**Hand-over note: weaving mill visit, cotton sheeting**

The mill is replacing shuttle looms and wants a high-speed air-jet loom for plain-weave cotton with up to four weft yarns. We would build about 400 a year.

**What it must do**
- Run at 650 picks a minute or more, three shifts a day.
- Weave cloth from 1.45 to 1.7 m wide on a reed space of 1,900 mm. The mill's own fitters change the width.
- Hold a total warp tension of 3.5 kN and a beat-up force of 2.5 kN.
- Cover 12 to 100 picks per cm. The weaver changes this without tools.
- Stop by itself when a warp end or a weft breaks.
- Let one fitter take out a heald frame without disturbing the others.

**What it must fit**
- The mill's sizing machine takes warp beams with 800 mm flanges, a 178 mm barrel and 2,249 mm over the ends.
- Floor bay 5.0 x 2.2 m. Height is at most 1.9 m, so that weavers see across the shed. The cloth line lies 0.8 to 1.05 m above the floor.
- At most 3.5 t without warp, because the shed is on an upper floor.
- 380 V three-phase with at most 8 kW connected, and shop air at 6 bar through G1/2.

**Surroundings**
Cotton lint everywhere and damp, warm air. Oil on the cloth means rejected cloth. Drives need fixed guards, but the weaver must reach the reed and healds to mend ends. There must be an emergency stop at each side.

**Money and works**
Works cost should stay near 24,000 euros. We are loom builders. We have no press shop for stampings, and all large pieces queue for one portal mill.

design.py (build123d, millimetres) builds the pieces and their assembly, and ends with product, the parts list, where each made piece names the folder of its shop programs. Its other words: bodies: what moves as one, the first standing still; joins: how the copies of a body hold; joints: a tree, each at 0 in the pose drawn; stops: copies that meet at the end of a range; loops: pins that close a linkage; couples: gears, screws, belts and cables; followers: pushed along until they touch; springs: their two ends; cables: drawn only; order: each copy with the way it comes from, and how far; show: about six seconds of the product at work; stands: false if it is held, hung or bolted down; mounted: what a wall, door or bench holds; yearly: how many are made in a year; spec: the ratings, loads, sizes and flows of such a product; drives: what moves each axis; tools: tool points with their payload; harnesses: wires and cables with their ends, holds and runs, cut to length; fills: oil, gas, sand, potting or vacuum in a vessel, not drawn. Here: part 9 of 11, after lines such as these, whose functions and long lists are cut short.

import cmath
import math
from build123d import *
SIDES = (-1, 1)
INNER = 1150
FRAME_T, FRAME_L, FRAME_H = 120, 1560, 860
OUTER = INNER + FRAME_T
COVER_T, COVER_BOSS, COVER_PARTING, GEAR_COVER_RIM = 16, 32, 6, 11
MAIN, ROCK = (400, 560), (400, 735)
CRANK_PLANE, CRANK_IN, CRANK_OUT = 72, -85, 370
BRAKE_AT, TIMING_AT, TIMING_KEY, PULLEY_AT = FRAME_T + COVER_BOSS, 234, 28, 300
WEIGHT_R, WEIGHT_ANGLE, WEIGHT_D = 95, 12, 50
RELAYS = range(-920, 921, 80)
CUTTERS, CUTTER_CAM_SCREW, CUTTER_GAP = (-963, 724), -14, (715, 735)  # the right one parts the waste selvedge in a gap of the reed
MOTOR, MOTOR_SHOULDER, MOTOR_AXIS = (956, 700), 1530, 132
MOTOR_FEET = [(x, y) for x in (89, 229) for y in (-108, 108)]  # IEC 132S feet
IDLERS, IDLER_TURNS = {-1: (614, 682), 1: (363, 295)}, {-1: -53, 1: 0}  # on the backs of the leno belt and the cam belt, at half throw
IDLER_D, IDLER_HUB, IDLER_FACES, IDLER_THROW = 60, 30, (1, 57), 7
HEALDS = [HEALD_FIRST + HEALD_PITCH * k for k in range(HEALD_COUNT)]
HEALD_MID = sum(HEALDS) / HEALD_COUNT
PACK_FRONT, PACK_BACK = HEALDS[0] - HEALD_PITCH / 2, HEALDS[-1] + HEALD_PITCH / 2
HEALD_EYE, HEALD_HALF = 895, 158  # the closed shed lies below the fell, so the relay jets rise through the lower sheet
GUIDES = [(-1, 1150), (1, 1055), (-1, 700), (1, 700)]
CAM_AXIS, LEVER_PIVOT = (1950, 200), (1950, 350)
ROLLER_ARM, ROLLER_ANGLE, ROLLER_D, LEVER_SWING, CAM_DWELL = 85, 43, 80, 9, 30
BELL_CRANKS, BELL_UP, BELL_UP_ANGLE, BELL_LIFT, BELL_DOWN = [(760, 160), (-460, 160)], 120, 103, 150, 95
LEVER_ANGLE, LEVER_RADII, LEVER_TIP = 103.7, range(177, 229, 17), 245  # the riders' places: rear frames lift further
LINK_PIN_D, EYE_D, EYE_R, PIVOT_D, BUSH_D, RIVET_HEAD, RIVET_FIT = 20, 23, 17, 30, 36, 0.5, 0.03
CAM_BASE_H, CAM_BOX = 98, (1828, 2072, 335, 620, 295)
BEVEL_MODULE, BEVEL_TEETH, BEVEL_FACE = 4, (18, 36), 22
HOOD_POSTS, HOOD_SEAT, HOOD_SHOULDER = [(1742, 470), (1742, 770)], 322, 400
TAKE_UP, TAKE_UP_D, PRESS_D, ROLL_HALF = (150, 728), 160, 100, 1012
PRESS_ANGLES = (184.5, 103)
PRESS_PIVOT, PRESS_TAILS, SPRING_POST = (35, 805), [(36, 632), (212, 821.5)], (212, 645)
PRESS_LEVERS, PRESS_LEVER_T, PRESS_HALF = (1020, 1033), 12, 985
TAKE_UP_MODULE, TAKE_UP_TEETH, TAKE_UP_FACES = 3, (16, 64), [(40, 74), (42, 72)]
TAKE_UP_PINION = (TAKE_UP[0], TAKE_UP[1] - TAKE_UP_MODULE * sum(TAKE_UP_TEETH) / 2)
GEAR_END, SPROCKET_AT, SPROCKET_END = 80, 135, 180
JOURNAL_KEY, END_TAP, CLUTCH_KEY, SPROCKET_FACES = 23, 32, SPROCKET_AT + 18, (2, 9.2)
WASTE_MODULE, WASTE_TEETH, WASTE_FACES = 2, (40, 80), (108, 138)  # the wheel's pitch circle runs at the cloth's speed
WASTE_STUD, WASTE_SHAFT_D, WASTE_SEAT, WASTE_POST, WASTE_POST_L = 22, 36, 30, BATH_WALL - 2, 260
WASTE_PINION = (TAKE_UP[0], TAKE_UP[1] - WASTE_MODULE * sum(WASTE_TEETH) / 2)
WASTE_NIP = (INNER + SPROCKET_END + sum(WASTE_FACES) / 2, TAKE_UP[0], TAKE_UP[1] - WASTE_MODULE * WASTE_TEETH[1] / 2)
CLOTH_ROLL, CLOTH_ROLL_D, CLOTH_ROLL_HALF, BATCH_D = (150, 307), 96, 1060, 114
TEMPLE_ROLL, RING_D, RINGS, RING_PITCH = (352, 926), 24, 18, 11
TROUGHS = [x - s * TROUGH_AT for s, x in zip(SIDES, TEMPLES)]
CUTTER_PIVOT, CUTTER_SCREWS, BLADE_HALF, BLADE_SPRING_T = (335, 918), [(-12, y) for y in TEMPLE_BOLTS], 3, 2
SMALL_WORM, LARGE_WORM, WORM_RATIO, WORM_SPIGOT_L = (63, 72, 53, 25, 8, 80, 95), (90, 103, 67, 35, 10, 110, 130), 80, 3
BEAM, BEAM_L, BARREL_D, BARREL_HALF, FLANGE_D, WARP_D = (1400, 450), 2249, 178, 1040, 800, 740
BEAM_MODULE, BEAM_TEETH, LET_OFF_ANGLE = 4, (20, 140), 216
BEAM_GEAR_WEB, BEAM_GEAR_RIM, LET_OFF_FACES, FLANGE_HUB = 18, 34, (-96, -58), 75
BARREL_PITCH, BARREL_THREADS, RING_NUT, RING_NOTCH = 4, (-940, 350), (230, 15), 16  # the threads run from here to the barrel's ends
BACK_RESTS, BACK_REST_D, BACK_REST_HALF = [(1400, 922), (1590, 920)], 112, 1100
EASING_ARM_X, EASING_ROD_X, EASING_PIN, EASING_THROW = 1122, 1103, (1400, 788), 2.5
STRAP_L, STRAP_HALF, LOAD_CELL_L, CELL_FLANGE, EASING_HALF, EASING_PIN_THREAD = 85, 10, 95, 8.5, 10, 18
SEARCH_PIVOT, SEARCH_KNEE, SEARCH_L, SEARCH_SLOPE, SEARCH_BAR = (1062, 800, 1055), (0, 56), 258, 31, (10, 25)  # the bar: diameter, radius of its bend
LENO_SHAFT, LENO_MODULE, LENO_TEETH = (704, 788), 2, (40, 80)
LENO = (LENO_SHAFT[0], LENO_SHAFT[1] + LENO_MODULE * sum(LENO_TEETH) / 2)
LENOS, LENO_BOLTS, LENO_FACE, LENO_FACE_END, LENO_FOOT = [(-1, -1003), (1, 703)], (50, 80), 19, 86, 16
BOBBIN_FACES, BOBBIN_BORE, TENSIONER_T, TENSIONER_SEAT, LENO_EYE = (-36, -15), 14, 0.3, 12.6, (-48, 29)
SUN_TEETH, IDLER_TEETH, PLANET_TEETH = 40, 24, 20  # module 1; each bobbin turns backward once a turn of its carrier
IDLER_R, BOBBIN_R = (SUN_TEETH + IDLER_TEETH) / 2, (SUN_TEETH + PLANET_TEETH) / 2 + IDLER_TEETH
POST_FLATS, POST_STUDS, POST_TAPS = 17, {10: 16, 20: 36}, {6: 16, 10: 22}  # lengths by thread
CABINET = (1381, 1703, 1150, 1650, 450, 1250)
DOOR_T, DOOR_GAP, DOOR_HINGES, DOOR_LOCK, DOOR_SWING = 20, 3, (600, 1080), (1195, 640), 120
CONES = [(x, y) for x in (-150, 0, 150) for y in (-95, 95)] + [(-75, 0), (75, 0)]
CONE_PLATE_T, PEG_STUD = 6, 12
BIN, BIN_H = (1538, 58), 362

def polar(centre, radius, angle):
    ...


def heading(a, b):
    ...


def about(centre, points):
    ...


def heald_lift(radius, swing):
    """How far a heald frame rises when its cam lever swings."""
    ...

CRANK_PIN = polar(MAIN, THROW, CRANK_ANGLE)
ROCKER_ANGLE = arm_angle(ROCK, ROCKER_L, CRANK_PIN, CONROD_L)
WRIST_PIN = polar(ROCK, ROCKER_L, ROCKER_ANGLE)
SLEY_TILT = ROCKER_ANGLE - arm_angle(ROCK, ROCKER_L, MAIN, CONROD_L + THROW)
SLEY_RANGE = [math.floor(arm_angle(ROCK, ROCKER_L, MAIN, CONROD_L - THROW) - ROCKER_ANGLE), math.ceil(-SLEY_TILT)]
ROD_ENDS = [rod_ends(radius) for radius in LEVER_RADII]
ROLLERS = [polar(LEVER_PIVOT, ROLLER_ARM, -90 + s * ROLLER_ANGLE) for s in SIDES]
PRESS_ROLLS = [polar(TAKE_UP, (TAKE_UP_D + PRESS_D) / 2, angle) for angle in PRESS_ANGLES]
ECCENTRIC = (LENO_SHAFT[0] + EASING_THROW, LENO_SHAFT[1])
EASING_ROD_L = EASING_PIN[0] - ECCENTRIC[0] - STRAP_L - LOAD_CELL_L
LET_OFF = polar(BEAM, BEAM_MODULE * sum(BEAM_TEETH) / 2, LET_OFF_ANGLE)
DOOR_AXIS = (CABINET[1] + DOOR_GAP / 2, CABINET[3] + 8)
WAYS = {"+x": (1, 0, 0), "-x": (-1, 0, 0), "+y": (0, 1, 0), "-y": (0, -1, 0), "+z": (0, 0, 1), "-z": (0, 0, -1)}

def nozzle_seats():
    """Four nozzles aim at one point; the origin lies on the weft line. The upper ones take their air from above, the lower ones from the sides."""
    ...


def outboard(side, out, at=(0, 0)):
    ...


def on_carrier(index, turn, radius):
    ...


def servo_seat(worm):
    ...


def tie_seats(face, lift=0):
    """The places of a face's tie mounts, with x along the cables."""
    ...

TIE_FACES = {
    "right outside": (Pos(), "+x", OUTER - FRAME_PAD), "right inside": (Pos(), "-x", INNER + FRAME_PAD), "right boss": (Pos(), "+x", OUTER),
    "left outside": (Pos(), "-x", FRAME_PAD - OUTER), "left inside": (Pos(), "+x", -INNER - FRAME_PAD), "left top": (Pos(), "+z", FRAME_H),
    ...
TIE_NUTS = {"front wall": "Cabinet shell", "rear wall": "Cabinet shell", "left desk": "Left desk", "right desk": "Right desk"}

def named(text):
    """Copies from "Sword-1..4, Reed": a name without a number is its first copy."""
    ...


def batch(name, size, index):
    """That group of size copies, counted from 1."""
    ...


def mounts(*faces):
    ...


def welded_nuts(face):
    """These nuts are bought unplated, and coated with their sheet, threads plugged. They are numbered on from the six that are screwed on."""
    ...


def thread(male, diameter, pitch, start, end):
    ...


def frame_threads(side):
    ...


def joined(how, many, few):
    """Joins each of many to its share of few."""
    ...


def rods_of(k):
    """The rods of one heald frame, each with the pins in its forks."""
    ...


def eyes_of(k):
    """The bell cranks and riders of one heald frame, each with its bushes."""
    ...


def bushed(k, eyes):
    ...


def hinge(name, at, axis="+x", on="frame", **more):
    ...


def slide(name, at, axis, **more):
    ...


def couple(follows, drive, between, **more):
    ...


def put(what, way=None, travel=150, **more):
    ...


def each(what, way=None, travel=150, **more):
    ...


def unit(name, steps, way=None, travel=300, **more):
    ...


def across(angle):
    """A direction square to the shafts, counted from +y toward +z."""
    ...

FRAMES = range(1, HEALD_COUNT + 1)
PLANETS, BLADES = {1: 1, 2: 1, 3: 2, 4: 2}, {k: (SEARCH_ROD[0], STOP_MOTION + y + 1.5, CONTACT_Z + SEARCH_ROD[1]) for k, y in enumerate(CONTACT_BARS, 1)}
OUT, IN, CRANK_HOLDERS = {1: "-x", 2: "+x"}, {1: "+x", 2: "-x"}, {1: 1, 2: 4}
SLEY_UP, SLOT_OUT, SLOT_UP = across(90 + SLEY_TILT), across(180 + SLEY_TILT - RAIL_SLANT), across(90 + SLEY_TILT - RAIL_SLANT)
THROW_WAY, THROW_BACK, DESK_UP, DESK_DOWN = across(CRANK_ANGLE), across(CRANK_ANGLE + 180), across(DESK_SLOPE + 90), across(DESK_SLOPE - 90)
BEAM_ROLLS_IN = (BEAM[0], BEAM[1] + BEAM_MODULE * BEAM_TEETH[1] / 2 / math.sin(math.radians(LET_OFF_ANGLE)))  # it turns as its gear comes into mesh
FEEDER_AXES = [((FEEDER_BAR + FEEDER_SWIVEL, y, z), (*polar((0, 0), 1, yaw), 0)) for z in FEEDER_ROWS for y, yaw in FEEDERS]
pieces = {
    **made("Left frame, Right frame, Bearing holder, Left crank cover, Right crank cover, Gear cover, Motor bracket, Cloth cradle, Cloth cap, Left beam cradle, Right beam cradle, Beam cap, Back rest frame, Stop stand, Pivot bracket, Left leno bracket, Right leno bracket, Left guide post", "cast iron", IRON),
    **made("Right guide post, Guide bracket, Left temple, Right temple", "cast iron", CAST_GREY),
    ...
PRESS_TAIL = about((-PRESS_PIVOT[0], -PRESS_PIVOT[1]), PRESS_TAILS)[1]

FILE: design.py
for names, threads in {
    "Left frame": frame_threads(-1),
    "Right frame": frame_threads(1),
    "Cover post, Short post, Long post, Hood post, Waste post": [thread(True, 10, 1.5, 0, -POST_STUDS[10])],
    "Idler post": [thread(True, 20, 2.5, 0, -POST_STUDS[20])],
    "Sprocket journal": [thread(False, 12, 1.75, (SPROCKET_END, 0, 0), (SPROCKET_END - END_TAP, 0, 0))],
    "Waste shaft": [thread(True, 12, 1.75, (0, 0, 0), (-WASTE_STUD, 0, 0))],
    "Cone peg": [thread(True, 6, 1, 0, -PEG_STUD)],
    "Cone plate": [thread(False, 6, 1, (*at, CONE_PLATE_T), (*at, 0)) for at in CONES],
    "Cam base": [thread(False, 10, 1.5, (*at, CAM_BASE_H), (*at, CAM_BASE_H - 30)) for at in about((-CAM_AXIS[0], 0), HOOD_POSTS)],
    "Easing strap": [thread(False, 12, 1.75, (0, STRAP_L, 0), (0, STRAP_L - 24, 0))],
    "Easing rod": [thread(True, 12, 1.75, (start, 0, 0), (start + length, 0, 0)) for start, length in ((0, -18), (EASING_ROD_L, 18))],
    "Press stud": [thread(True, 16, 2, (0, 0, 0), (24, 0, 0))],
    "Spring post": [thread(True, 12, 1.75, (0, 0, 0), (20, 0, 0))],
    "Spring pin": [thread(True, 10, 1.5, (0, 0, 0), (-24, 0, 0))],
    "Upper press lever": [thread(False, 10, 1.5, (0, *PRESS_TAIL), (PRESS_LEVER_T, *PRESS_TAIL))],
    "Lower axle": [thread(False, 10, 1.5, (s * PRESS_LEVERS[0], 0, 0), (s * (PRESS_LEVERS[0] - 26), 0, 0)) for s in SIDES],
    "Beam barrel": [thread(True, BARREL_D, BARREL_PITCH, (s * BARREL_HALF, 0, 0), (x, 0, 0)) for s, x in zip(SIDES, BARREL_THREADS)],
    "Beam flange": [thread(False, BARREL_D, BARREL_PITCH, (0, 0, 0), (FLANGE_HUB, 0, 0))],
    "Ring nut": [thread(False, BARREL_D, BARREL_PITCH, (0, 0, 0), (RING_NUT[1], 0, 0))],
}.items():
    for name in names.split(", "):
        pieces[name]["threads"] = threads

bodies = {
    "frame": [],
    "main shaft": named("Main shaft, Crankshaft-1..2, Crank key-1..10, Coupling half-1..4, Coupling screw-1..8, Main pulley, Handwheel, Crank pulley-1..2, Pulley flange-1..4, Brake armature, Encoder sleeve, Set screw-2..7, Holder bearing inner-1, Holder bearing inner-4, Crank bearing inner-1..2"),
    "motor": named("Motor shaft, Motor key, Motor pulley, Set screw-1"),
    **{f"belt idler {k}": named(f"Belt idler-{k}") for k in OUT},
    **{f"connecting rod {k}": named(f"Connecting rod-{k}, Rod cap-{k}, {batch('Rod screw', 2, k)}, {batch('Rod shell', 2, k)}, Wrist bush-{k}") for k in OUT},
    "sley": named("Rocking shaft, Rocker arm-1..2, Wrist pin-1..2, Journal key-3..4, Rocker spacer-1..2, Rocker washer-1..2, Rocker bolt-1..2, Holder bearing inner-2, Holder bearing inner-5, Sword-1..4, Counterweight, Sword bolt-1..8, "
                  "Sley rail, Rail screw-1..8, Reed, Reed wedge, Wedge screw-1..12, Relay holder-1..24, Relay nozzle-1..24, Weft feeler-1..2, Cutter cam-1..2, Nut bar-1..2, Slot nut-1..8, Slot screw-1..28, Nozzle block, Main nozzle-1..4, Nozzle needle-1..4, "
                  "Nozzle tube-1..4, Needle O ring-1..4, Hose nipple-1..4, Nozzle screw-1..2, " + mounts("rail back", "rail underside")),
    **{f"cutter {k}": named(f"Cutter blade-{k}") for k in OUT},
    "cam input": named("Bevel pinion, Cam pulley, Input key, Set screw-22, Input bearing inner-1..2"),
    "camshaft": named("Camshaft, Cam-1..4, Cam key, Key 10x70, Cam spacer, Cam sleeve, Bevel wheel, Set screw-21, Cam bearing inner-1..2"),
    **{name: named(members) for k in FRAMES for name, members in {
        f"cam lever {k}": f"Cam lever-{k}, Pivot bush-{8 + k}, {batch('Roller pin', 2, k)}, {batch('Roller hub', 2, k)}, Rider screw-{3 * k - 2}, " + bushed(k, f"Rider-{3 * k - 2}"),
        f"return roller {k}": f"Cam roller-{2 * k - 1}",
        f"lifting roller {k}": f"Cam roller-{2 * k}",
        **{f"{body} {k}": ", ".join(rod) for body, rod in rods_of(k).items()},
        f"right bell crank {k}": f"Pivot bush-{2 * k - 1}, " + bushed(k, f"Bell crank-{2 * k - 1}"),
        f"left bell crank {k}": f"Pivot bush-{2 * k}, " + bushed(k, f"Bell crank-{2 * k}"),
        f"heald frame {k}": ", ".join([batch(name, size, k) for name, size in (("Stave", 2), ("Side stay", 2), ("Stay screw", 4), ("Heald set", 1), ("Damper strip", 1), ("Guide block", 3), ("Frame lug", 2), ("Lug screw", 4))]
                                      + [f"Rider screw-{3 * k - 1}..{3 * k}", bushed(k, f"Rider-{3 * k - 1}..{3 * k}")]),
    }.items()},
    "take-up roll": named("Take up roll, Take up covering, Gear journal, Sprocket journal, Journal key-1..2, Take up wheel, Sprocket spacer, Sprocket, End washer, End bolt, Waste shaft, Waste wheel, Holder bearing inner-3, Holder bearing inner-6"),
    "take-up pinion": named("Take up pinion, Take up key, Take up worm wheel, Pinion bearing inner"),
    "take-up servo": named("Take up servo shaft, Take up worm"),
    "waste pinion": named("Waste pinion"),
    "cloth roll": named("Cloth roll, Cloth roll end-1..2, Cloth batch, Winder shaft, Winder bearing inner-1..2, Slip clutch, Clutch key, Set screw-23"),
    "press lever 1": named("Lower press lever-1..2, Lower axle-1..2, Bolt M10x30-41..42, Spring pin-1..2, Press bearing inner-1..2, Axle circlip-1..2"),
    "press lever 2": named("Upper press lever-1..2, Upper axle, Bolt M10x30-43..44, Spring pin-3..4, Press bearing inner-3..4, Axle circlip-3..4"),
    **{f"press roll {k}": named(f"Press roll-{k}, Press covering-{k}, {batch('Press roll end', 2, k)}, {batch('Press bearing outer', 2, k)}") for k in OUT},
    "warp beam": named("Beam barrel, Beam end-1..2, Dowel-19..22, Beam flange-1..2, Ring nut-1..2, Beam gear, Bolt M12x40-5..8, Beam bearing inner-1..2, Warp pack"),
    "let-off pinion": named("Let off pinion, Let off key, Let off worm wheel, Holder bearing inner-7"),
    "let-off servo": named("Let off servo shaft, Let off worm"),
    "guide roll": named("Back rest roll-1, Guide journal-1..2, Back rest bearing inner-1..2, Journal circlip-1..2"),
    "tension roll": named("Back rest roll-2, Tension journal-1..2, Back rest bearing inner-3..4, Journal circlip-3..4"),
    **{f"easing arm {k}": named(f"Easing arm-{k}, Easing bush-{k}, Easing pin-{k}, Back rest bearing outer-{2 + k}") for k in OUT},
    **{f"easing rod {k}": named(f"Easing strap-{k}, Easing rod-{k}, Load cell-{k}, Eccentric bearing outer-{k}") for k in OUT},
    "leno shaft": named("Leno shaft, Leno pulley, Leno pinion-1..2, Leno key-1..3, Pinion key-1..2, Set screw-24..26, Leno shaft bearing inner-1..3, Easing eccentric-1..2, Eccentric bearing inner-1..2"),
    **{f"leno {k}": named(f"Leno carrier-{k}, Leno bearing outer-{k}, {batch('Short pivot', 2, k)}, {batch('Long pivot', 2, k)}, {batch('Threaded insert', 2, k)}, {batch('Threaded insert', 2, 2 + k)}") for k in OUT},
    **{f"leno idler {n}": named(f"Leno idler-{n}") for n in PLANETS},
    **{f"leno planet {n}": named(f"Leno planet-{n}, Leno tensioner-{n}, Leno spring-{n}") for n in PLANETS},
    **{f"leno bobbin {n}": named(f"Leno bobbin-{n}") for n in PLANETS},
    **{f"temple roll {k}": named(f"Temple roll-{k}") for k in OUT},
    **{f"search blade {k}": named(f"Search blade-{k}") for k in BLADES},
    **{f"feeder {k}": named(f"Feeder rotor-{k}") for k in range(1, 5)},
    "search lever": named("Search hub, Search lever, Search rod, Ball knob, Board screw-13"),
    "door": named("Cabinet door, Hinge door half-1..2, Lock body, Panel nut-5, Door seal, Door magnet, Earth stud-2, Nut M6-4"),
    "lock": named("Lock cam, Lock tongue, Screw M5x10-23"),
    "waste bin": named("Waste bin"),
}

joins = [
    *joined("weld", "Lower end plate-1, Lower end plate-3, Lower end plate-2, Lower end plate-4, Upper end plate-1, Upper end plate-3, Upper end plate-2, Upper end plate-4", "Lower front tube, Lower rear tube, Front tube, Rear tube"),
    *joined("weld", "Tank end-1..4", "Relay tank, Main tank"),
    *joined("weld", "Arm plate-1..3, Feeder post", "Feeder arm, Cabinet arm-1..2, Feeder arm"),
    *joined("weld", "Gear journal, Sprocket journal, Guide journal-1..2, Tension journal-1..2", "Take up roll, Back rest roll-1..2"),
    *joined("weld", "Inner apron cheek-1, Left apron cheek", "Left apron"),
    *joined("weld", "Inner apron cheek-2, Right apron cheek, Leg cheek", "Right apron"),
    *joined("weld", "Inner desk cheek-1, Outer desk cheek-1, Inner desk cheek-2, Outer desk cheek-2", "Left desk, Right desk"),
    *joined("weld", "Upper cheek, Pulley cheek, Rod guard cheek-1..2", "Upper guard, Rod guard"),
    *joined("weld", "Left guard cheek, Lower cheek, Search lever", "Left guard, Lower guard, Search hub"),
    *joined("weld", "Cabinet floor, Cabinet roof, Switch well, Hinge pin half-1..2", "Cabinet shell"),
    *joined("weld", "Hinge door half-1..2, Stand post-1..2", "Cabinet door, Eye plate"),
    *joined("weld", "Stand post-1..2, Hoop-1..3", "Hoop rail"),
    *joined("weld", "Earth stud-1..2", "Cabinet floor, Cabinet door"),  # stud welds
    *[join for face, sheet in TIE_NUTS.items() for join in joined("weld", welded_nuts(face), sheet)],
    *joined("glue", "Door seal, Door magnet", "Cabinet door"),
    *joined("press", "Holder bearing outer-1..7, Crank bearing outer-1..2", "Bearing holder-1..7, Left crank cover, Right crank cover"),
    *joined("press", "Lip seal-1..9, Pinion seal", "Bearing holder-1..7, Left crank cover, Right crank cover, Gear cover"),
    *joined("press", "Holder bearing inner-1..7, Crank bearing inner-1..2", "Crankshaft-1, Rocking shaft, Gear journal, Crankshaft-2, Rocking shaft, Sprocket journal, Let off pinion, Crankshaft-1..2"),
    *joined("press", "Cam bearing inner-1..2, Cam bearing outer-1..2, Input bearing inner-1..2, Input bearing outer-1..2, Winder bearing inner-1..2, Winder bearing outer-1..2", "Camshaft, Cam box, Bevel pinion, Input housing, Winder shaft, Right frame"),
    *joined("press", "Press bearing inner-1..4, Press roll end-1..4, Cloth roll end-1..2, Beam end-1..2, Rocker spacer-1..2", "Lower axle, Upper axle, Press roll-1..2, Cloth roll, Beam barrel, Rocking shaft"),
    *joined("press", "Press bearing outer-1..4, Beam bearing inner-1..2, Pinion bearing inner, Pinion bearing outer, Wrist pin-1..2", "Press roll end-1..4, Beam end-1..2, Take up pinion, Left frame, Rocker arm-1..2"),
    *joined("press", "Back rest bearing inner-1..4, Back rest bearing outer-1..4, Easing bush-1..2", "Guide journal-1..2, Tension journal-1..2, Back rest frame-1..2, Easing arm-1..2, Easing arm-1..2"),
    *joined("press", "Leno bearing outer-1..2, Leno bearing inner-1..2, Leno stud-1..2", "Leno carrier-1..2, Leno stud-1..2, Left leno bracket, Right leno bracket"),
    *joined("press", "Leno shaft bearing outer-1..3, Eccentric bearing inner-1..2, Eccentric bearing outer-1..2", "Left frame, Right frame, Left frame, Easing eccentric-1..2, Easing strap-1..2"),
    *joined("press", "Leno shaft bearing inner-1..3", "Leno shaft"),
    *joined("snap", "Leno tensioner-1..4, Cable entry", "Leno planet-1..4, Cabinet floor"),
    *joined("snap", "Leno spring-1..4", "Leno planet-1..4"),
    *joined("clamp", "Relay nozzle-1..24", "Relay holder-1..24"),
    *joined("press", "Temple spindle-1..2, Ball knob, Search stop pin", "Left temple, Right temple, Search lever, Stop plate-2"),
    *joined("press", "Main nozzle-1..8", "Nozzle block-1..2"),
    *joined("stake", "Roller pin-1..8", "Cam lever-1..4"),
    *joined("press", "Pivot bush-1..12", "Bell crank-1..8, Cam lever-1..4"),
    *[join for k in FRAMES for rod, pins in rods_of(k).values() for join in joined("stake", pins, rod)],
    *[join for k in FRAMES for eye, bushes in eyes_of(k).items() for join in joined("press", bushes, eye)],
    *joined("press", "Dowel-23, Diamond pin-3", "Left frame"),
    *[join for many in ("Dowel-1..16", "Dowel-17..18", "Diamond pin-1..2", "Duct grommet-1..2", "Duct grommet-3..4") for join in joined("press", many, "Left frame, Right frame")],
    *joined("press", "Duct grommet-5", "Right frame"),
    *joined("press", "Rod shell-1..4, Wrist bush-1..2, Input seal", "Connecting rod-1, Rod cap-1, Connecting rod-2, Rod cap-2, Connecting rod-1..2, Input housing"),
    *joined("press", "Pulley flange-1..4", "Crank pulley-1..2"),
    *joined("snap", "Holder circlip-1..7, Input circlip", "Bearing holder-1..7, Bevel pinion"),
    *joined("snap", "Axle circlip-1..4", "Lower axle, Upper axle"),
    *joined("snap", "Stud circlip-1..2, Journal circlip-1..4", "Press stud-1..2, Guide journal-1..2, Tension journal-1..2"),
    *joined("press", "Threaded insert-1..8, Dowel-19..22", "Leno carrier-1..2, Leno carrier-1..2, Beam end-1..2"),
    *joined("press", "Threaded insert-9, Search rod, Leno sun-1..2", "Stop plate-2, Search hub, Leno stud-1..2"),
    *joined("press", "Post plug, Waste wheel", "Feeder post, Waste shaft"),
    *joined("press", "Bar plug-1..2", "Stop plate-2"),
    *joined("glue", "Nozzle tube-1..8", "Main nozzle-1..8"),
    *joined("clamp", "Coupling half-1..4, Coupling half-1..4", "Crankshaft-1..2, Crankshaft-1..2, Main shaft, Main shaft, Main shaft, Main shaft"),
    *joined("clamp", "Sword-1..4, Sword-1..4", "Rocking shaft, Counterweight"),
    *joined("glue", "Take up covering, Press covering-1..2, Damper strip-1..4", "Take up roll, Press roll-1..2, Stave-1, Stave-3, Stave-5, Stave-7"),
    *joined("glue", "Guide block-1..12", "Stave-1, Stave-3, Stave-5, Stave-7"),
    *joined("snap", "Grip-1..2, Filter fan, Intake filter, Terminal row", "Upper cheek, Lower cheek, Cabinet shell, Cabinet shell, DIN rail-2"),
    *joined("snap", "Breaker, Contactor, Safety relay, Power supply", "DIN rail"),
    *joined("linked", "Cloth batch, Warp pack", "Cloth roll, Beam barrel"),
    *joined("rests", "Drop wires-1..6", "Warp"),
    *joined("rests", "Drop wires-1..6", "Contact bar-1..6"),
    *joined("rests", "Cone-1..8", "Cone plate"),
]

joints = [
    hinge("main shaft", (0, *MAIN)),
    hinge("motor", (MOTOR_SHOULDER, *MOTOR)),
    *[hinge(f"belt idler {k}", (s * (INNER + TIMING_AT + sum(IDLER_FACES) / 2), *IDLERS[s])) for k, s in zip(OUT, SIDES)],
    *[hinge(f"connecting rod {k}", (s * (INNER + CRANK_PLANE), *CRANK_PIN), on="main shaft") for k, s in zip(OUT, SIDES)],
    hinge("sley", (0, *ROCK), range=SLEY_RANGE),
    *[hinge(f"cutter {k}", (x, *CUTTER_PIVOT), range=[-12, 0]) for k, x in zip(OUT, CUTTERS)],
    hinge("cam input", (CAM_BOX[0], MAIN[0], CAM_AXIS[1])),
    hinge("camshaft", (CAM_AXIS[0], HEALD_MID, CAM_AXIS[1]), "+y"),
    hinge("take-up roll", (0, *TAKE_UP)),
    hinge("take-up pinion", (-OUTER, *TAKE_UP_PINION)),
    hinge("take-up servo", (outboard(-1, FRAME_T + COVER_T, TAKE_UP_PINION) * Rot(180, 0, 0) * servo_seat(SMALL_WORM)).position, "+z"),
    hinge("cloth roll", (0, *CLOTH_ROLL)),
    hinge("waste pinion", (WASTE_NIP[0], *WASTE_PINION)),
    hinge("press lever 1", (0, *PRESS_PIVOT), range=[-4, 0]),
    hinge("press lever 2", (0, *PRESS_PIVOT), range=[0, 4]),
    *[hinge(f"press roll {k}", (0, *at), on=f"press lever {k}") for k, at in enumerate(PRESS_ROLLS, 1)],
    hinge("warp beam", (0, *BEAM)),
    hinge("let-off pinion", (-INNER, *LET_OFF)),
    hinge("let-off servo", (outboard(-1, FRAME_T, LET_OFF) * servo_seat(LARGE_WORM)).position, "+z"),
    hinge("guide roll", (0, *BACK_RESTS[0])),
    *[hinge(f"easing arm {k}", (s * EASING_ARM_X, *BACK_RESTS[0])) for k, s in zip(OUT, SIDES)],
    hinge("tension roll", (0, *BACK_RESTS[1]), on="easing arm 1"),
    hinge("leno shaft", (0, *LENO_SHAFT)),
    *[hinge(f"easing rod {k}", (s * EASING_ROD_X, *ECCENTRIC), on="leno shaft") for k, s in zip(OUT, SIDES)],
    *[hinge(f"leno {k}", (x, *LENO)) for k, (_, x) in enumerate(LENOS, 1)],
    *[hinge(f"leno {wheel} {n}", on_carrier(k - 1, 180 * n, radius).position, on=f"leno {k}") for n, k in PLANETS.items() for wheel, radius in (("idler", IDLER_R), ("planet", BOBBIN_R))],
    *[hinge(f"leno bobbin {n}", (on_carrier(k - 1, 180 * n, BOBBIN_R) * Pos(sum(BOBBIN_FACES) / 2, 0, 0)).position, on=f"leno planet {n}") for n, k in PLANETS.items()],
    *[hinge(f"temple roll {k}", (x, *TEMPLE_ROLL)) for k, x in zip(OUT, TROUGHS)],
    *[hinge(f"feeder {k}", at, axis) for k, (at, axis) in enumerate(FEEDER_AXES, 1)],
    hinge("search lever", SEARCH_PIVOT, "+y", range=[-21, 1], holds_by=named("Wave washer, Search hub")),
    *[slide(f"search blade {k}", at, "+x", range=[-0.5, 4.2]) for k, at in BLADES.items()],
    hinge("door", (*DOOR_AXIS, DOOR_HINGES[0]), "+z", range=[0, DOOR_SWING], holds_by="hand"),
    hinge("lock", (CABINET[1], *DOOR_LOCK), on="door", range=[-90, 0], holds_by=named("Lock body, Lock cam")),
    slide("waste bin", (*BIN, 0), "-y", range=[0, 400], loose=True),
]
loops = [{"between": [f"connecting rod {k}", "sley"], "at": [s * (INNER + CRANK_PLANE), *WRIST_PIN], "axis": [1, 0, 0]} for k, s in zip(OUT, SIDES)]
loops += [{"between": [f"easing rod {k}", f"easing arm {k}"], "at": [s * EASING_ROD_X, *EASING_PIN], "axis": [1, 0, 0]} for k, s in zip(OUT, SIDES)]
loops += [{"between": [f"search blade {k}", "search lever"], "type": "slot", "along": [0, 0, 1], "at": list(at), "axis": [0, 1, 0]} for k, at in BLADES.items()]
for k, plane, radius, (pull, tie, right_lift, left_lift) in zip(FRAMES, HEALDS, LEVER_RADII, ROD_ENDS):
    joints.append(hinge(f"cam lever {k}", (LEVER_PIVOT[0], plane, LEVER_PIVOT[1]), "+y", range=[-LEVER_SWING - 0.5, LEVER_SWING + 0.5]))
    joints += [hinge(f"{name} {k}", (x, plane, z), "+y", on=f"{on} {k}" if on else "frame") for name, on, (x, z) in (
        ("return roller", "cam lever", ROLLERS[0]), ("lifting roller", "cam lever", ROLLERS[1]),
        ("right bell crank", None, BELL_CRANKS[0]), ("left bell crank", None, BELL_CRANKS[1]), ("pull rod", "right bell crank", pull[0]),
        ("tie rod", "right bell crank", tie[0]), ("right lift rod", "right bell crank", right_lift[0]), ("left lift rod", "left bell crank", left_lift[0]))]
    joints.append(slide(f"heald frame {k}", (0, plane, HEALD_EYE), "+z", range=[round(heald_lift(radius, -s * LEVER_SWING)) + s for s in SIDES]))
    loops += [{"between": [f"{rod} {k}", f"{other} {k}"], "at": [x, plane, z], "axis": [0, 1, 0]} for rod, other, (x, z) in (
        ("pull rod", "cam lever", pull[1]), ("tie rod", "left bell crank", tie[1]),
        ("right lift rod", "heald frame", right_lift[1]), ("left lift rod", "heald frame", left_lift[1]))]

couples = [
    couple("motor", "main shaft", "Motor pulley, Main pulley", belt="V belt-1"),
    couple("cam input", "main shaft", "Cam pulley, Crank pulley-2", belt="Cam belt-1"),
    couple("camshaft", "cam input", "Bevel wheel, Bevel pinion", ratio=BEVEL_TEETH[0] / BEVEL_TEETH[1]),
    couple("leno shaft", "main shaft", "Leno pulley, Crank pulley-1", belt="Leno belt-1"),
    *[couple(f"belt idler {k}", "main shaft", f"Belt idler-{k}, Crank pulley-{k}", belt=belt, crossed=True) for k, belt in zip(OUT, named("Leno belt, Cam belt"))],
    *[couple(f"leno {k}", "leno shaft", f"Leno carrier-{k}, Leno pinion-{k}", ratio=-LENO_TEETH[0] / LENO_TEETH[1]) for k in OUT],
    *[couple(f"leno idler {n}", f"leno {k}", f"Leno idler-{n}, Leno sun-{k}", ratio=SUN_TEETH / IDLER_TEETH, planet=True) for n, k in PLANETS.items()],
    *[couple(f"leno planet {n}", f"leno idler {n}", f"Leno planet-{n}, Leno idler-{n}", ratio=-IDLER_TEETH / PLANET_TEETH, planet=True) for n in PLANETS],
    couple("take-up pinion", "take-up roll", "Take up pinion, Take up wheel", ratio=-TAKE_UP_TEETH[1] / TAKE_UP_TEETH[0]),
    couple("take-up servo", "take-up pinion", "Take up worm, Take up worm wheel", ratio=WORM_RATIO, unit=True),
    couple("cloth roll", "take-up roll", "Slip clutch, Sprocket", belt="Chain-1"),
    couple("waste pinion", "take-up roll", "Waste pinion, Waste wheel", ratio=-WASTE_TEETH[1] / WASTE_TEETH[0]),
    *[couple(f"press roll {k}", "take-up roll", f"Press covering-{k}, Take up covering", friction=True) for k in OUT],
    couple("let-off pinion", "warp beam", "Let off pinion, Beam gear", ratio=-BEAM_TEETH[1] / BEAM_TEETH[0]),
    couple("let-off servo", "let-off pinion", "Let off worm, Let off worm wheel", ratio=WORM_RATIO, unit=True),
]


def bearing(name, k):
    return f"{name} bearing inner-{k}, {name} bearing outer-{k}"


def holder_steps(k, side, bolted=True):
    """A crank's seal follows once the crank is pressed in."""
    seal = [put(f"Lip seal-{k}", IN[side])] * (k != CRANK_HOLDERS[side])
    return [*unit(f"holder {k}", [put(f"Bearing holder-{k}"), *seal, put(bearing("Holder", k), OUT[side]), put(f"Holder circlip-{k}, Holder O ring-{k}", OUT[side], 40)], IN[side], 60),
            *[put(batch("Bolt M10x30", 4, k), IN[side], 50)] * bolted]


def welded_ends(middle, left, right):
    return [put(middle), put(left, "-x"), put(right, "+x")]


def through_door(what, way, travel):
    """Fitted from inside the cabinet."""
    return put(what, path=[[travel * part for part in WAYS[way]], [400, 0, 0]])


def tie_steps(*faces, what=mounts):
    return [put(what(face), tuple(Plane(tie_seats(face)[0]).z_dir), 15) for face in faces]


def crank_steps(k):
    along, cover = heading(CRANK_PIN, WRIST_PIN), ("Left crank cover", "Right crank cover")[k - 1]
    rod = [put(f"Connecting rod-{k}"), put(f"Rod shell-{2 * k - 1}", across(along + 180)), put(f"Wrist bush-{k}", "+x"), put(f"Rocker arm-{k}", across(ROCKER_ANGLE + 180)), put(f"Wrist pin-{k}", "+x")]
    return [
        put(f"Rocker spacer-{k}", OUT[k]), put(f"Journal key-{2 + k}", path=[[0, *polar((0, 0), 8, ROCKER_ANGLE + 180)], [150 * SIDES[k - 1], 0, 0]]),
        *unit(f"crank {k}", [put(f"Crankshaft-{k}"), *unit(f"rod {k}", rod, across(along)), *unit(f"rod cap {k}", [put(f"Rod cap-{k}"), put(f"Rod shell-{2 * k}", across(along))], across(along + 180)),
                             put(batch("Rod screw", 2, k), across(along + 180))], OUT[k]),
        put(f"Lip seal-{CRANK_HOLDERS[k]}", IN[k]),  # over a fitting sleeve that covers the key seat
        put(f"Rocker washer-{k}", OUT[k]), put(f"Rocker bolt-{k}", OUT[k]), put(f"Dowel-{16 + k}, Diamond pin-{k}, Duct grommet-{k}", OUT[k]), put(f"Crank gasket-{k}", OUT[k], 300),
        *unit(cover, [put(cover), put(f"Lip seal-{7 + k}", IN[k]), put(bearing("Crank", k), IN[k])], OUT[k]), put(batch("Cover bolt", 6, k), OUT[k]),
    ]


def crank_pulley_steps(k):
    flanged = [put(f"Crank pulley-{k}"), put(f"Pulley flange-{2 * k - 1}", IN[k]), put(f"Pulley flange-{2 * k}", OUT[k])]
    return [{"group": f"crank pulley {k}", "steps": flanged}, *hub_steps(f"@crank pulley {k}", 5 * k - 1, 3 * k - 1, OUT[k]),
            *[put(item, OUT[k]) for item in (f"Idler post-{k}", f"Idler hub-{k}, Belt idler-{k}", f"Idler bolt-{k}")]]


def nozzle_steps(n):
    seat = Plane(Rot(SLEY_TILT * (n <= 4), 0, 0) * nozzle_seats()[(n - 1) % 4])
    ahead, back = tuple(seat.x_dir), tuple(-seat.x_dir)
    needle = unit(f"needle {n}", [put(f"Nozzle needle-{n}"), put(f"Needle O ring-{n}", ahead, 40)], back, 40)
    return unit(f"nozzle {n}", [put(f"Main nozzle-{n}"), put(f"Nozzle tube-{n}", ahead, 30), *needle, put(f"Hose nipple-{n}", tuple(seat.z_dir), 10)], back, 140)


def hub_steps(hub, key, screw, way):
    return [put(f"Crank key-{key}", THROW_WAY, 20), put(hub, way, 260), put(f"Set screw-{screw + 1}", THROW_BACK, 30)]


def reducer(name):
    return f"{name} reducer, {name} worm wheel, {name} worm"


def servo_steps(name, way):
    return [put(f"{name} servo, {name} servo shaft", way, 70), put(f"{name} servo screw-1..4", way, 200)]


def lever_steps(k):
    rollers = [step for n, s in zip((2 * k - 1, 2 * k), SIDES) for step in (put(f"Roller hub-{n}, Cam roller-{n}", (s * math.sin(math.radians(ROLLER_ANGLE)), 0, -math.cos(math.radians(ROLLER_ANGLE))), 60),
                                                                            put(f"Roller pin-{n}", "+y", 30))]
    return unit(f"lever {k}", [put(f"Cam lever-{k}"), put(f"Pivot bush-{8 + k}", "+y"), *rollers], "+z", 200)


def linkage_steps(k):
    """All but one pin are riveted on the bench."""
    pins = [put(pin, "+y", 20) for pin in named(batch("Link pin", 8, k))]
    run, rise = polar((0, 0), 1, heading(*ROD_ENDS[k - 1][0]))
    back, up = polar((0, 0), LEVER_TIP + EYE_R + 3 - LEVER_RADII[k - 1], LEVER_ANGLE)

    def eye(name, way="+z", *more):
        return unit(name, [put(name), put(", ".join([eyes_of(k)[name], *more]), "+y")], way, 60)

    links = [put(f"Tie rod-{k}")]
    for n, rider, (tie, foot, head) in ((2 * k - 1, 3 * k - 1, (2, 4, 5)), (2 * k, 3 * k, (3, 6, 7))):
        links += [*eye(f"Bell crank-{n}", "+z", f"Pivot bush-{n}"), pins[tie], put(f"Lift rod-{n}", "+z", 60), pins[foot], *eye(f"Rider-{rider}"), pins[head]]
    return [*unit(f"under-motion {k}", links, path=[[0, PACK_BACK + 49 - HEALDS[k - 1], 0], [0, 0, 200]]),
            *unit(f"pull rod {k}", [put(f"Pull rod-{k}"), *eye(f"Rider-{3 * k - 2}", (run, 0, rise)), pins[1]], path=[[back, 0, up], [1400 * run, 0, 1400 * rise]]),
            pins[0], put(f"Rider screw-{3 * k - 2}", (math.sin(math.radians(LEVER_ANGLE)), 0, -math.cos(math.radians(LEVER_ANGLE))), 20)]


def heald_frame_steps(k):
    """A frame drops into its two riders, and lifts out again when their screws are eased."""
    frame = [put(f"Side stay-{2 * k - 1}"), put(batch("Stave", 2, k), "+x"), put(batch("Stay screw", 2, 2 * k - 1), "-x"), put(f"Heald set-{k}", "+x", 2100), put(f"Side stay-{2 * k}", "+x"), put(batch("Stay screw", 2, 2 * k), "+x"),
             put(f"Damper strip-{k}", "+z"), put(batch("Guide block", 3, k), "+z"), put(batch("Frame lug", 2, k), "-z"), put(batch("Lug screw", 4, k), "-z")]
    return [*unit(f"heald frame {k}", frame, "+z", 800), put(f"Rider screw-{3 * k - 1}", "+x", 20), put(f"Rider screw-{3 * k}", "-x", 20)]


def easing_steps(k):
    return unit(f"easing rod {k}", [put(f"Easing eccentric-{k}"), put(bearing("Eccentric", k), IN[k]), put(f"Easing strap-{k}", IN[k]), put(f"Easing rod-{k}", "+y"), put(f"Load cell-{k}", "+y")], OUT[k], 400)


def back_rest_steps(k):
    return [*unit(f"easing arm {k}", [put(f"Easing arm-{k}"), put(f"Easing bush-{k}", IN[k]), put(bearing("Back rest", 2 + k), IN[k])], OUT[k]),
            *unit(f"back rest frame {k}", [put(f"Back rest frame-{k}"), put(bearing("Back rest", k), IN[k])], OUT[k]), put(f"Journal circlip-{k}", OUT[k])]


def leno_steps(k, bracket):
    carrier = [put(f"Leno carrier-{k}"), *[put(item, IN[k]) for item in (bearing("Leno", k), batch("Threaded insert", 2, k), batch("Threaded insert", 2, 2 + k))]]
    wheels = [put(batch(name, 2, k), IN[k]) for name in ("Leno idler", "Short pivot", "Leno planet", "Leno spring", "Leno bobbin", "Leno tensioner", "Long pivot")]
    return unit(f"leno {k}", [put(bracket), put(f"Leno stud-{k}", IN[k]), put(f"Leno sensor-{k}", "+y"), *unit(f"carrier {k}", carrier, IN[k]), put(f"Leno sun-{k}", IN[k]), *wheels],
                path=[[0, 0, 30], [-30 * SIDES[k - 1], 0, 0], [0, 0, 300]])


def press_steps(k, lever, axle):
    left, right = ([put(f"Press roll end-{n}", way), put(bearing("Press", n), way)] for n, way in ((2 * k - 1, "-x"), (2 * k, "+x")))
    roll = [put(f"Press roll-{k}"), put(f"Press covering-{k}", "+x", 2100), *left, put(axle, "+x", 2200), *right, *[put(f"Axle circlip-{2 * k - 2 + side}", OUT[side]) for side in OUT]]
    return [*[put(f"{lever}-{side}", IN[side], 35) for side in OUT], *unit(f"press roll {k}", roll, across(PRESS_ANGLES[k - 1])), *[put(f"Bolt M10x30-{38 + 2 * k + side}", OUT[side], 40) for side in OUT]]


order = [
    put("Left frame"), put("Levelling screw-1..2", "+z", 30), *[step for k in (1, 2, 3) for step in holder_steps(k, 1)], put(bearing("Leno shaft", 1), "+x"), put("Dowel-1..8, Oil plug-1, Oil plug-5..6, Sight glass-1..2", "+x", 30),
    *[step for tube, plate, k in (("Lower front tube", "Lower", 1), ("Lower rear tube", "Lower", 2), ("Front tube", "Upper", 1), ("Rear tube", "Upper", 2))
      for step in unit(tube, welded_ends(tube, f"{plate} end plate-{k}", f"{plate} end plate-{k + 2}"), "+x")],
    *each("Bolt M16x45-1..8, Bolt M16x45-17..24", "+x", 60),
    *unit("rocking shaft", [put("Rocking shaft"), put("Middle bracket", "-y"), *[put(f"Sword-{k}", OUT[(k + 1) // 2], 1000) for k in (2, 1, 3, 4)], put("Counterweight", "+x", 2000),
                            put("Sword bolt-1..8", across(180 + SLEY_TILT + WEIGHT_ANGLE)),
                            put("Sley rail", SLEY_UP), put("Rail screw-1..8", across(SLEY_TILT - 90), 35), *each("Slot nut-7, Nut bar-1..2, Slot nut-5, Slot nut-1, Slot nut-8, Slot nut-2..4, Slot nut-6", "+x", 2300),
                            *tie_steps("rail back", "rail underside")], "+x"),
    *unit("take-up roll", [*welded_ends("Take up roll", "Gear journal", "Sprocket journal"), put("Take up covering", "+x", 2500)], "+x"),
    *unit("leno shaft", [put("Leno shaft"), put("Pinion key-1..2", "+y"), put("Leno pinion-1", "-x", 600), put("Leno pinion-2", "+x", 600), put("Set screw-24..25", "+y"),
                         put("Leno key-2..3", "+y"), *easing_steps(1), *easing_steps(2)], "+x", 400), put(bearing("Leno shaft", 3), "-x", 250),
    *unit("right frame", [put("Right frame"), put("Levelling screw-3..4", "+z", 30), *[step for k in (4, 5, 6) for step in holder_steps(k, 2)], put(bearing("Leno shaft", 2), "-x"), put(bearing("Winder", 1), "-x"), put(bearing("Winder", 2), "+x"), put("Winder shaft", "-x", 250),
                          put("Dowel-9..16, Oil plug-2, Sight glass-3", "-x", 30)], "+x"),
    *each("Bolt M16x45-9..16, Bolt M16x45-25..32", "-x", 60),
    *[put(f"Duct grommet-{2 + k}", path=[[30 * s, 0, 0], [0, 80, 130], [150 * s, 0, 0]]) for k, s in zip(OUT, SIDES)], put("Duct grommet-5", "-x", 40),  # the first two through the core windows
    *tie_steps("left outside", "left inside", "left top", "right outside", "right boss", "right inside", "front tube"), put("Sensor box-3", "-x", 40), put("Cover screw-31..32", "-x", 40),
    put("Middle shim", "+z"), put("Middle cap", "+y", 60), put("Middle bolt-1..2, Grease nipple", "+y"),
    *crank_steps(1), *crank_steps(2), put("Oil plug-3..4", "+z"),
    put("Crank key-2, Crank key-7", THROW_WAY, 20), put("Coupling half-3", "+x", 100), put("Coupling half-4", "-x", 100),
    *unit("main shaft", [put("Main shaft"), put("Crank key-1, Crank key-6", THROW_WAY)], THROW_WAY, 100),
    put("Coupling half-1..2", THROW_WAY, 60), put("Coupling screw-1..4", THROW_WAY, 60), *each("Coupling screw-5..8", THROW_BACK, 60),

    put("Journal key-1", path=[[0, 0, 8], [-150, 0, 0]]), put("Take up wheel", "-x"), put("End washer", "-x"), put("End bolt", "-x"), put("Dowel-23, Diamond pin-3", "-x"), put("Gear gasket", "-x", 300),
    *unit("gear cover", [put("Gear cover"), put("Pinion seal", "+x"), *unit("take-up pinion", [put("Take up pinion"), put(bearing("Pinion", 1), "+x")], "+x", 150),
                         put("Take up key", "+z", 20), put(reducer("Take up"), "-x", 200), put("Take up bolt-1..4", "+x")], path=[[-17, 0, 0], [0, 0, -4], [-300, 0, 0]]),  # held low until its bearing has passed the wheel
    put("Bolt M8x25-1..6", "-x"), *servo_steps("Take up", "-z"),
    *holder_steps(7, 1, bolted=False), put("Let off pinion", "+x", 320), put("Let off key", "+z", 20), put(reducer("Let off"), "-x", 200), put("Let off bolt-1..4", "+x", 400), *servo_steps("Let off", "+z"),
    put("Sprocket spacer", "+x", 200), put("Journal key-2, Clutch key", "+z", 20), put("Sprocket, Slip clutch", "+x"), put("Set screw-23", "-z", 30), put("Chain", in_place="wound"),
    *each("Chain shoe, Shoe bolt, Waste shaft, Waste post", "+x"),
    *hub_steps("Encoder, Encoder sleeve", 3, 1, "-x"), put("Bolt M8x20-1..2", "-x"), *hub_steps("Brake magnet, Brake armature", 8, 4, "+x"), put("Bolt M8x20-3..6", "+x"),
    *crank_pulley_steps(1), *crank_pulley_steps(2),
    put("Leno key-1", "+y", 20), put("Leno pulley", "-x"), put("Set screw-26", "-y", 50), put("Leno belt", in_place="wound"), *hub_steps("Handwheel", 5, 3, "-x"),
    *unit("cam box", [
        put("Cam base"), put("Cam box", "+z"), put("Bolt M12x40-1..4", "+z"), *[put(f"Cam-{k}", "+z", 300) for k in FRAMES], put("Cam spacer", path=[[0, -60, 0], [0, 0, 200]]),
        *unit("bevel wheel", [put("Bevel wheel"), put("Cam sleeve", "-y")], "+z", 250),
        *unit("camshaft", [put("Camshaft"), put("Cam key, Key 10x70", "-x")], "+y", 320), put("Set screw-21", "+x", 30),
        put(bearing("Cam", 1), "-y"), put(bearing("Cam", 2), "+y"), put("Cap gasket-1", "-y"), put("Cap gasket-2, Oil plug-7, Sight glass-4", "+y"),
        put("Cam box cap-1", "-y"), put("Cam box cap-2", "+y"), put("Cam cap bolt-1..4", "-y"), put("Cam cap bolt-5..8", "+y"),
        *unit("input shaft", [put("Input housing"), put(bearing("Input", 1), "+x"), put(bearing("Input", 2), "-x"), put("Bevel pinion", "+x", 550),
                              put("Input circlip", "-x"), put("Input seal", "-x"), put("Input O ring", "+x")], "-x"), put("Bolt M8x25-7..10", "-x", 40),
        put("Input key", "+z"), put("Cam pulley", "-x"), put("Set screw-22", "-z", 50), put("Lid gasket", "+z"), put("Gear lid", "+z"), put("Lid bolt-1..4, Oil plug-8, Hood post-1..2, Base levelling screw-1..2", "+z")], "+x", 400),
    put("Base bolt-1..2", "-x", 160), put("Cam belt", in_place="wound"), *hub_steps("Main pulley", 10, 6, "+x"),
    put("Pivot bracket-1..2", "+z"), put("Bolt M10x30-29..32", "+z", 60), put("Bell crank shaft-1..2", "+y", 60), put("Set screw-16..17", "+z", 30),
    put("Left guide post, Right guide post", "+z"), put("Bolt M10x35-1..4", "+z"),
    *[put(item, IN[2 - k % 2]) for k in range(1, len(GUIDES) + 1) for item in (f"Guide bracket-{k}", f"Guide comb-{k}", batch("Guide washer", 2, k), batch("Guide screw", 2, k))],
    *[step for k in FRAMES for step in lever_steps(k)], put("Lever shaft", "+y"), *[step for k in FRAMES for step in linkage_steps(k)],
    put("Pivot bracket-3..4", "+y", 60), put("Bolt M10x30-33..36, Set screw-18..20", "+z", 60), put("Lever lid", "-y"), put("Lid bolt-5..8", "+z", 30),
    *[step for k in FRAMES for step in heald_frame_steps(k)],
    put("Motor bracket", "+x"), put("Motor bracket bolt-1..4", "+x", 60),
    *unit("motor", [put("Motor, Motor shaft"), put("Motor key", "+z"), put("Motor pulley", "-x"), put("Set screw-1", "-z")], "+z"), *[put(f"Bolt M10x30-{24 + k}", path=[[0, 0, 31], [0, y, 0]]) for k, (_, y) in enumerate(MOTOR_FEET, 1)],
    put("Rear guard", path=[[3, 0, 0], [0, 0, 700]]), put("Bolt M8x16-1..2", "+x", 30), put("V belt-1..3", in_place="wound"),

    *unit("relay tank", [*welded_ends("Relay tank", "Tank end-1", "Tank end-2"), put("Relay valve-1..12", "+y"), put("Air fitting-1", "-y"), put("Drain cock-1", "-z")], "-z"), put("Tank bolt-1..2", "-z"),
    *unit("main tank", [put("Main tank"), put("Tank end-3", "-y"), put("Tank end-4", "+y"), put("Main valve-1..4", "+z"), put("Air fitting-2, Drain cock-2", "-z")], "-x"), put("Air unit", "-x"), put("Tank bolt-3..4, Bolt M8x20-7..8", "-x"), put("Air inlet", "+y"),
    put("Air fitting-3..4", "-y", 30), *tie_steps("relay tank", "main tank"),
    put("Reed", SLEY_UP, 40), put("Reed wedge", SLEY_UP, 30), put("Wedge screw-1..12", SLEY_UP, 40),
    *[step for k in range(1, len(RELAYS) + 1) for step in unit(f"relay {k}", [put(f"Relay holder-{k}"), put(f"Relay nozzle-{k}", SLOT_UP, 50)], SLOT_OUT, 30)],
    put("Weft feeler-1..2, Cutter cam-1..2", SLOT_OUT, 30), put("Slot screw-1..28", SLOT_OUT, 30),
    put("Tandem bracket", "+z"), put("Tandem bolt-1..2, Short post-3", "+z"),
    *[step for k in OUT for step in (put(f"Nozzle block-{k}", "+z"), put(batch("Nozzle screw", 2, k), SLEY_UP if k == 1 else "+z", 80), *[step for n in range(4 * k - 3, 4 * k + 1) for step in nozzle_steps(n)])],
    put("Bar stand-1..4", "+z"), *unit("temple bar", [put("Temple bar"), put("Temple trough-1..2", "+y"), put("Trough screw-1..4", "+y")], "+z"), put("Bar screw-1..4", "+z"),
    *[step for k in OUT for step in unit(f"cutter {k}", [put(f"Cutter body-{k}"), put(f"Cutter spring-{k}", "+y", 40), put(f"Cutter blade-{k}", path=[[0, 5, 0], [30, 0, 0]]),
                                                          *each(f"Blade spring-{k}, Cutter pivot-{k}", "+x")], "+z")], put("Cutter screw-1..4", "+z"),
    *[step for k, name in zip(OUT, ("Left temple", "Right temple")) for step in unit(name, [put(name), put(f"Temple roll-{k}", "-z"), put(f"Temple spindle-{k}", IN[k], 250)], "+z")], put("Temple bolt-1..4", "+z"),
    *[put(f"Press stud-{k}, Spring post-{k}", path=[[-25 * s, 0, 0], [0, -60, 0]]) for k, s in zip(OUT, SIDES)],
    *press_steps(2, "Upper press lever", "Upper axle"), *press_steps(1, "Lower press lever", "Lower axle-1"), put("Lower axle-2", "-y"), *[put(f"Stud circlip-{k}", IN[k], 20) for k in OUT],
    *each("Spring pin-1, Spring pin-3", "-x", 30), *each("Spring pin-2, Spring pin-4", "+x", 30), put("Press spring-1..4", "+z", 40),
    *[put(name, IN[k], 60) for k, hand in zip(OUT, ("Left", "Right")) for name in (f"Cloth cradle-{k}, {hand} beam cradle", f"{batch('Bolt M10x30', 2, 18 + k)}, {batch('Bolt M16x45', 4, 8 + k)}")],
    *unit("cloth roll", [*welded_ends("Cloth roll", "Cloth roll end-1", "Cloth roll end-2"), put("Cloth batch", in_place="wound")], path=[[0, 0, 60], [0, -300, 0]]), put("Cloth cap-1..2", "+z", 60), put("Star screw-1..4", "+z", 60),
    *leno_steps(1, "Left leno bracket"), *leno_steps(2, "Right leno bracket"), put("Bolt M10x30-45..48", "+z"),
    *unit("back rest", [*welded_ends("Back rest roll-1", "Guide journal-1", "Guide journal-2"), *back_rest_steps(1),
                        *unit("tension roll", welded_ends("Back rest roll-2", "Tension journal-1", "Tension journal-2"), "+x"), *back_rest_steps(2),
                        *[put(f"Journal circlip-{2 + k}", OUT[k], 20) for k in OUT]], "+z"),
    put("Bolt M16x45-41..48", "+z"), *[put(f"Easing pin-{k}", IN[k], 60) for k in OUT],
    *unit("warp beam", [*welded_ends("Beam barrel", "Beam end-1", "Beam end-2"), put("Dowel-19, Dowel-21", "+z"), put("Dowel-20, Dowel-22", "-z"),
                        put("Beam flange-1", "-x", 300), put("Beam flange-2", "+x", 600), put("Ring nut-1", "-x", 300), put("Ring nut-2", "+x", 600),
                        put("Beam gear", "-x"), put("Bolt M12x40-5..8", "-x"), *[put(bearing("Beam", k), OUT[k]) for k in OUT], put("Warp pack", in_place="wound")],
          "+y", 700, turn={"at": [0, *BEAM_ROLLS_IN], "axis": [1, 0, 0], "angle": -2}),
    put("Beam cap-1..2", "+z"), put("Bolt M12x40-9..12", "+z"),
    *unit("warp rest", [put("Warp rest"), *tie_steps("warp rest")], "+z"), put("Warp rest screw-1..2", "+z"), put("Stop stand-1..2", "+z"), put("Bolt M10x35-5..8", "+z"),
    *unit("stop motion", [put("Stop plate-1"), *[put(f"Contact bar-{k}, Bar lining-{k}, Search blade-{k}", "+x") for k in BLADES], put("Drop wires-1..6", "+x", 2100),
                          put("Stop plate-2", "+x"), put("Bar plug-1..2", "+x"), put("Stop lamp", "-z"), *tie_steps("stop plate"), put("Search stop pin, Threaded insert-9", "-y"),
                          *unit("search lever", [put("Search hub"), put("Search lever", "+z"), put("Search rod", "+y"), put("Ball knob", (math.cos(math.radians(SEARCH_SLOPE)), 0, math.sin(math.radians(SEARCH_SLOPE))))], "-y"),
                          put("Wave washer", "-y"), put("Search pivot, Board screw-13", "-y")], "+z"), put("Stop plate screw-1..4", "-z", 50),
    put("Sensor box-1..2", "+z"), put("Cover screw-27..30", "+z"),

    *unit("feeder arm", [put("Arm plate-1"), put("Feeder arm", "-x"), put("Feeder post", "+z")], "-x"), put("Bolt M12x35-1..4", "-x"), *tie_steps("feeder arm"),
    put("Cross clamp-2", "+z", 350), put("Cross clamp-1", "+z"), put("Feeder bar-1..2", "+y", 300), put("Feeder clamp-1, Feeder clamp-3", "-y"), put("Feeder clamp-2, Feeder clamp-4", "+y"),
    put("Set screw-8..9", "-x"), put("Set screw-10..15", "+x"), put("Post plug", "+z", 30),
    *[step for k, (_, axis) in enumerate(FEEDER_AXES, 1) for step in (put(", ".join(f"Feeder {name}-{k}" for name in ("body", "rotor", "drum", "nose", "head", "stopper")), axis, 250), put(f"Feeder bolt-{k}", "-z", 70))],
    *[step for k in OUT for step in unit(f"cabinet arm {k}", [put(f"Arm plate-{k + 1}"), put(f"Cabinet arm-{k}", "+x")], "+x")], put("Bolt M12x35-5..12", "+x"), *tie_steps("front arm", "rear arm"),
    *unit("cabinet", [
        put("Cabinet shell"), through_door("Switch well", "+y", 150), put("Cabinet floor", "-z"), put("Cabinet roof", "+z"), put("Hinge pin half-1..2", "+y"), put("Earth stud-1", "+z", 30), put("Nut M6-3", "+z", 30),
        through_door(welded_nuts("front wall"), "+y", 45), through_door(welded_nuts("rear wall"), "-y", 45),
        put("Plate spacer-1..4", "+x"), put("Plate screw-1..4", "-x"), put("Mounting plate", "+x", 400), put("Plate screw-5..8", "+x"),
        put("Inverter, Servo drive-1..2, Board spacer-1..8, DIN rail-1..2, Wire duct-1..5", "+x", 400), put("Screw M5x10-1..20, Controller board", "+x", 400), put("Board screw-1..8", "+x", 400),
        put("Breaker, Contactor, Safety relay, Power supply, Terminal row", "+x", 400), put("Door switch", "+z", 60), put("Screw M5x10-21..22", "+z", 80), put("Intake filter", "+y"),
        put("Main switch, Red lamp, Green lamp, Filter fan, Blanking plug-3, Cable gland-1", "-y"), *each("Lamp nut-1..2, Panel nut-3..4", "+y", 60), put("Board screw-9..12", "+y", 70),
        *tie_steps("plate"), *[through_door(mounts(face), TIE_FACES[face][1], 45) for face in ("floor", "front wall", "rear wall")], put("Cable entry", "-z"),
        put("Pedestal", "+z"), through_door("Cover screw-22..23", "-z", 45)], "+z"), through_door("Bolt M8x16-3..6", "+z", 40),
    put("Cable gland-2", "-z", 30), put("Bolt M8x16-7", "+x", 30),  # the loom is wired now, before door and guards go on
    *unit("door", [put("Cabinet door"), put("Hinge door half-1..2", "+y"), put("Earth stud-2", "-x"), put("Nut M6-4, Door seal, Door magnet", "-x"),
                   put("Lock body, Lock cam", "+x"), put("Panel nut-5", "-x"), put("Lock tongue", "-x"), put("Screw M5x10-23", "-x")], "+z", 40, turn={"at": [*DOOR_AXIS, 0], "axis": [0, 0, 1], "angle": 90}),
    put("Cone plate", "+z"), put("Cord tensioner", "-z"), put("Cover screw-24..26, Cone peg-1..8", "+z"), put("Cone-1..8", "+z"),
    *unit("yarn guide", [put("Eye plate"), put("Stand post-1..2", "-z"), put("Hoop rail", "+z"), put("Hoop-1..3, Disc tensioner-1..3", "+z")], "+z"), *each("Nut M6-5..6", "-z", 20), put("Yarn eye-1..2", "+z"),

    put("Cover post-1..4", "-x"), put("Cover post-5..6, Short post-1..2, Long post-1..3", "+x", 30),
    *unit("left guard", [put("Left guard"), put("Left guard cheek", "-x")], "-x", 320), put("Cam hood", path=[[0, 0, 140], [0, -28, 0], [0, 0, 700]]), put("Hood screw-1..2", "+z"),
    *unit("lower guard", [put("Lower guard"), put("Lower cheek", "+x"), *unit("rod guard", [put("Rod guard"), put("Rod guard cheek-1..2", "-z")], "+x"),
                          put("Cover screw-20..21", "+x"), put("Nut M6-1..2", "-x")], "+z", 800),
    *unit("upper guard", [put("Upper guard"), put("Pulley cheek", "+x"), put("Upper cheek", "+x")], path=[[0, 0, 300], [400, 0, 0]]), *each("Grip-1..2", "+x", 40),
    *each("Waste wheel, Waste pinion, Long pivot-5", "+x"),
    *unit("left desk", [*welded_ends("Left desk", "Outer desk cheek-1", "Inner desk cheek-1"), *tie_steps("left desk", what=welded_nuts), *tie_steps("left desk"),
                        put("Touch panel, Emergency stop-1, Start button-1", DESK_UP), put("Cover screw-16..19, Panel nut-6..7", DESK_DOWN, 45), put("Blanking plug-1", "-x"), put("Panel nut-1", "+x", 30)], "+z"),
    *unit("right desk", [*welded_ends("Right desk", "Inner desk cheek-2", "Outer desk cheek-2"), *tie_steps("right desk", what=welded_nuts), *tie_steps("right desk"),
                         put("Button plate", DESK_UP), put("Emergency stop-2, Stop button, Start button-2, Inching switch", DESK_UP), put("Panel nut-8..11", DESK_DOWN, 45),
                         put("Blanking plug-2", "+x"), put("Panel nut-2", "-x", 30)], "+z"), put("Cover screw-12..15", "+z"),
    *unit("left apron", [put("Left apron"), put("Inner apron cheek-1, Left apron cheek", "+y")], "-y", 350),
    *unit("right apron", [put("Right apron"), put("Inner apron cheek-2, Right apron cheek, Leg cheek", "+y")], "-y"), put("Cover screw-1..4", "-x"), *each("Cover screw-5..11", "+x", 15),
    put("Waste bin", "-y", 400), put("Cloth", in_place="threaded"), put("Warp", in_place="threaded"),
]


def run(diameter, finish, *points):
    """A yarn or cord through points; one with a fourth entry rides on that body."""
    spots = [Vector(*point[:3]) for point in points]
    ways = [(after - before).normalized() for before, after in zip(spots[:1] + spots, spots[1:] + spots[-1:])]
    return {"d": diameter, "finish": finish, "through": [[(*point[3:], "frame")[0], list(spot), list(way)] for point, spot, way in zip(points, spots, ways)]}
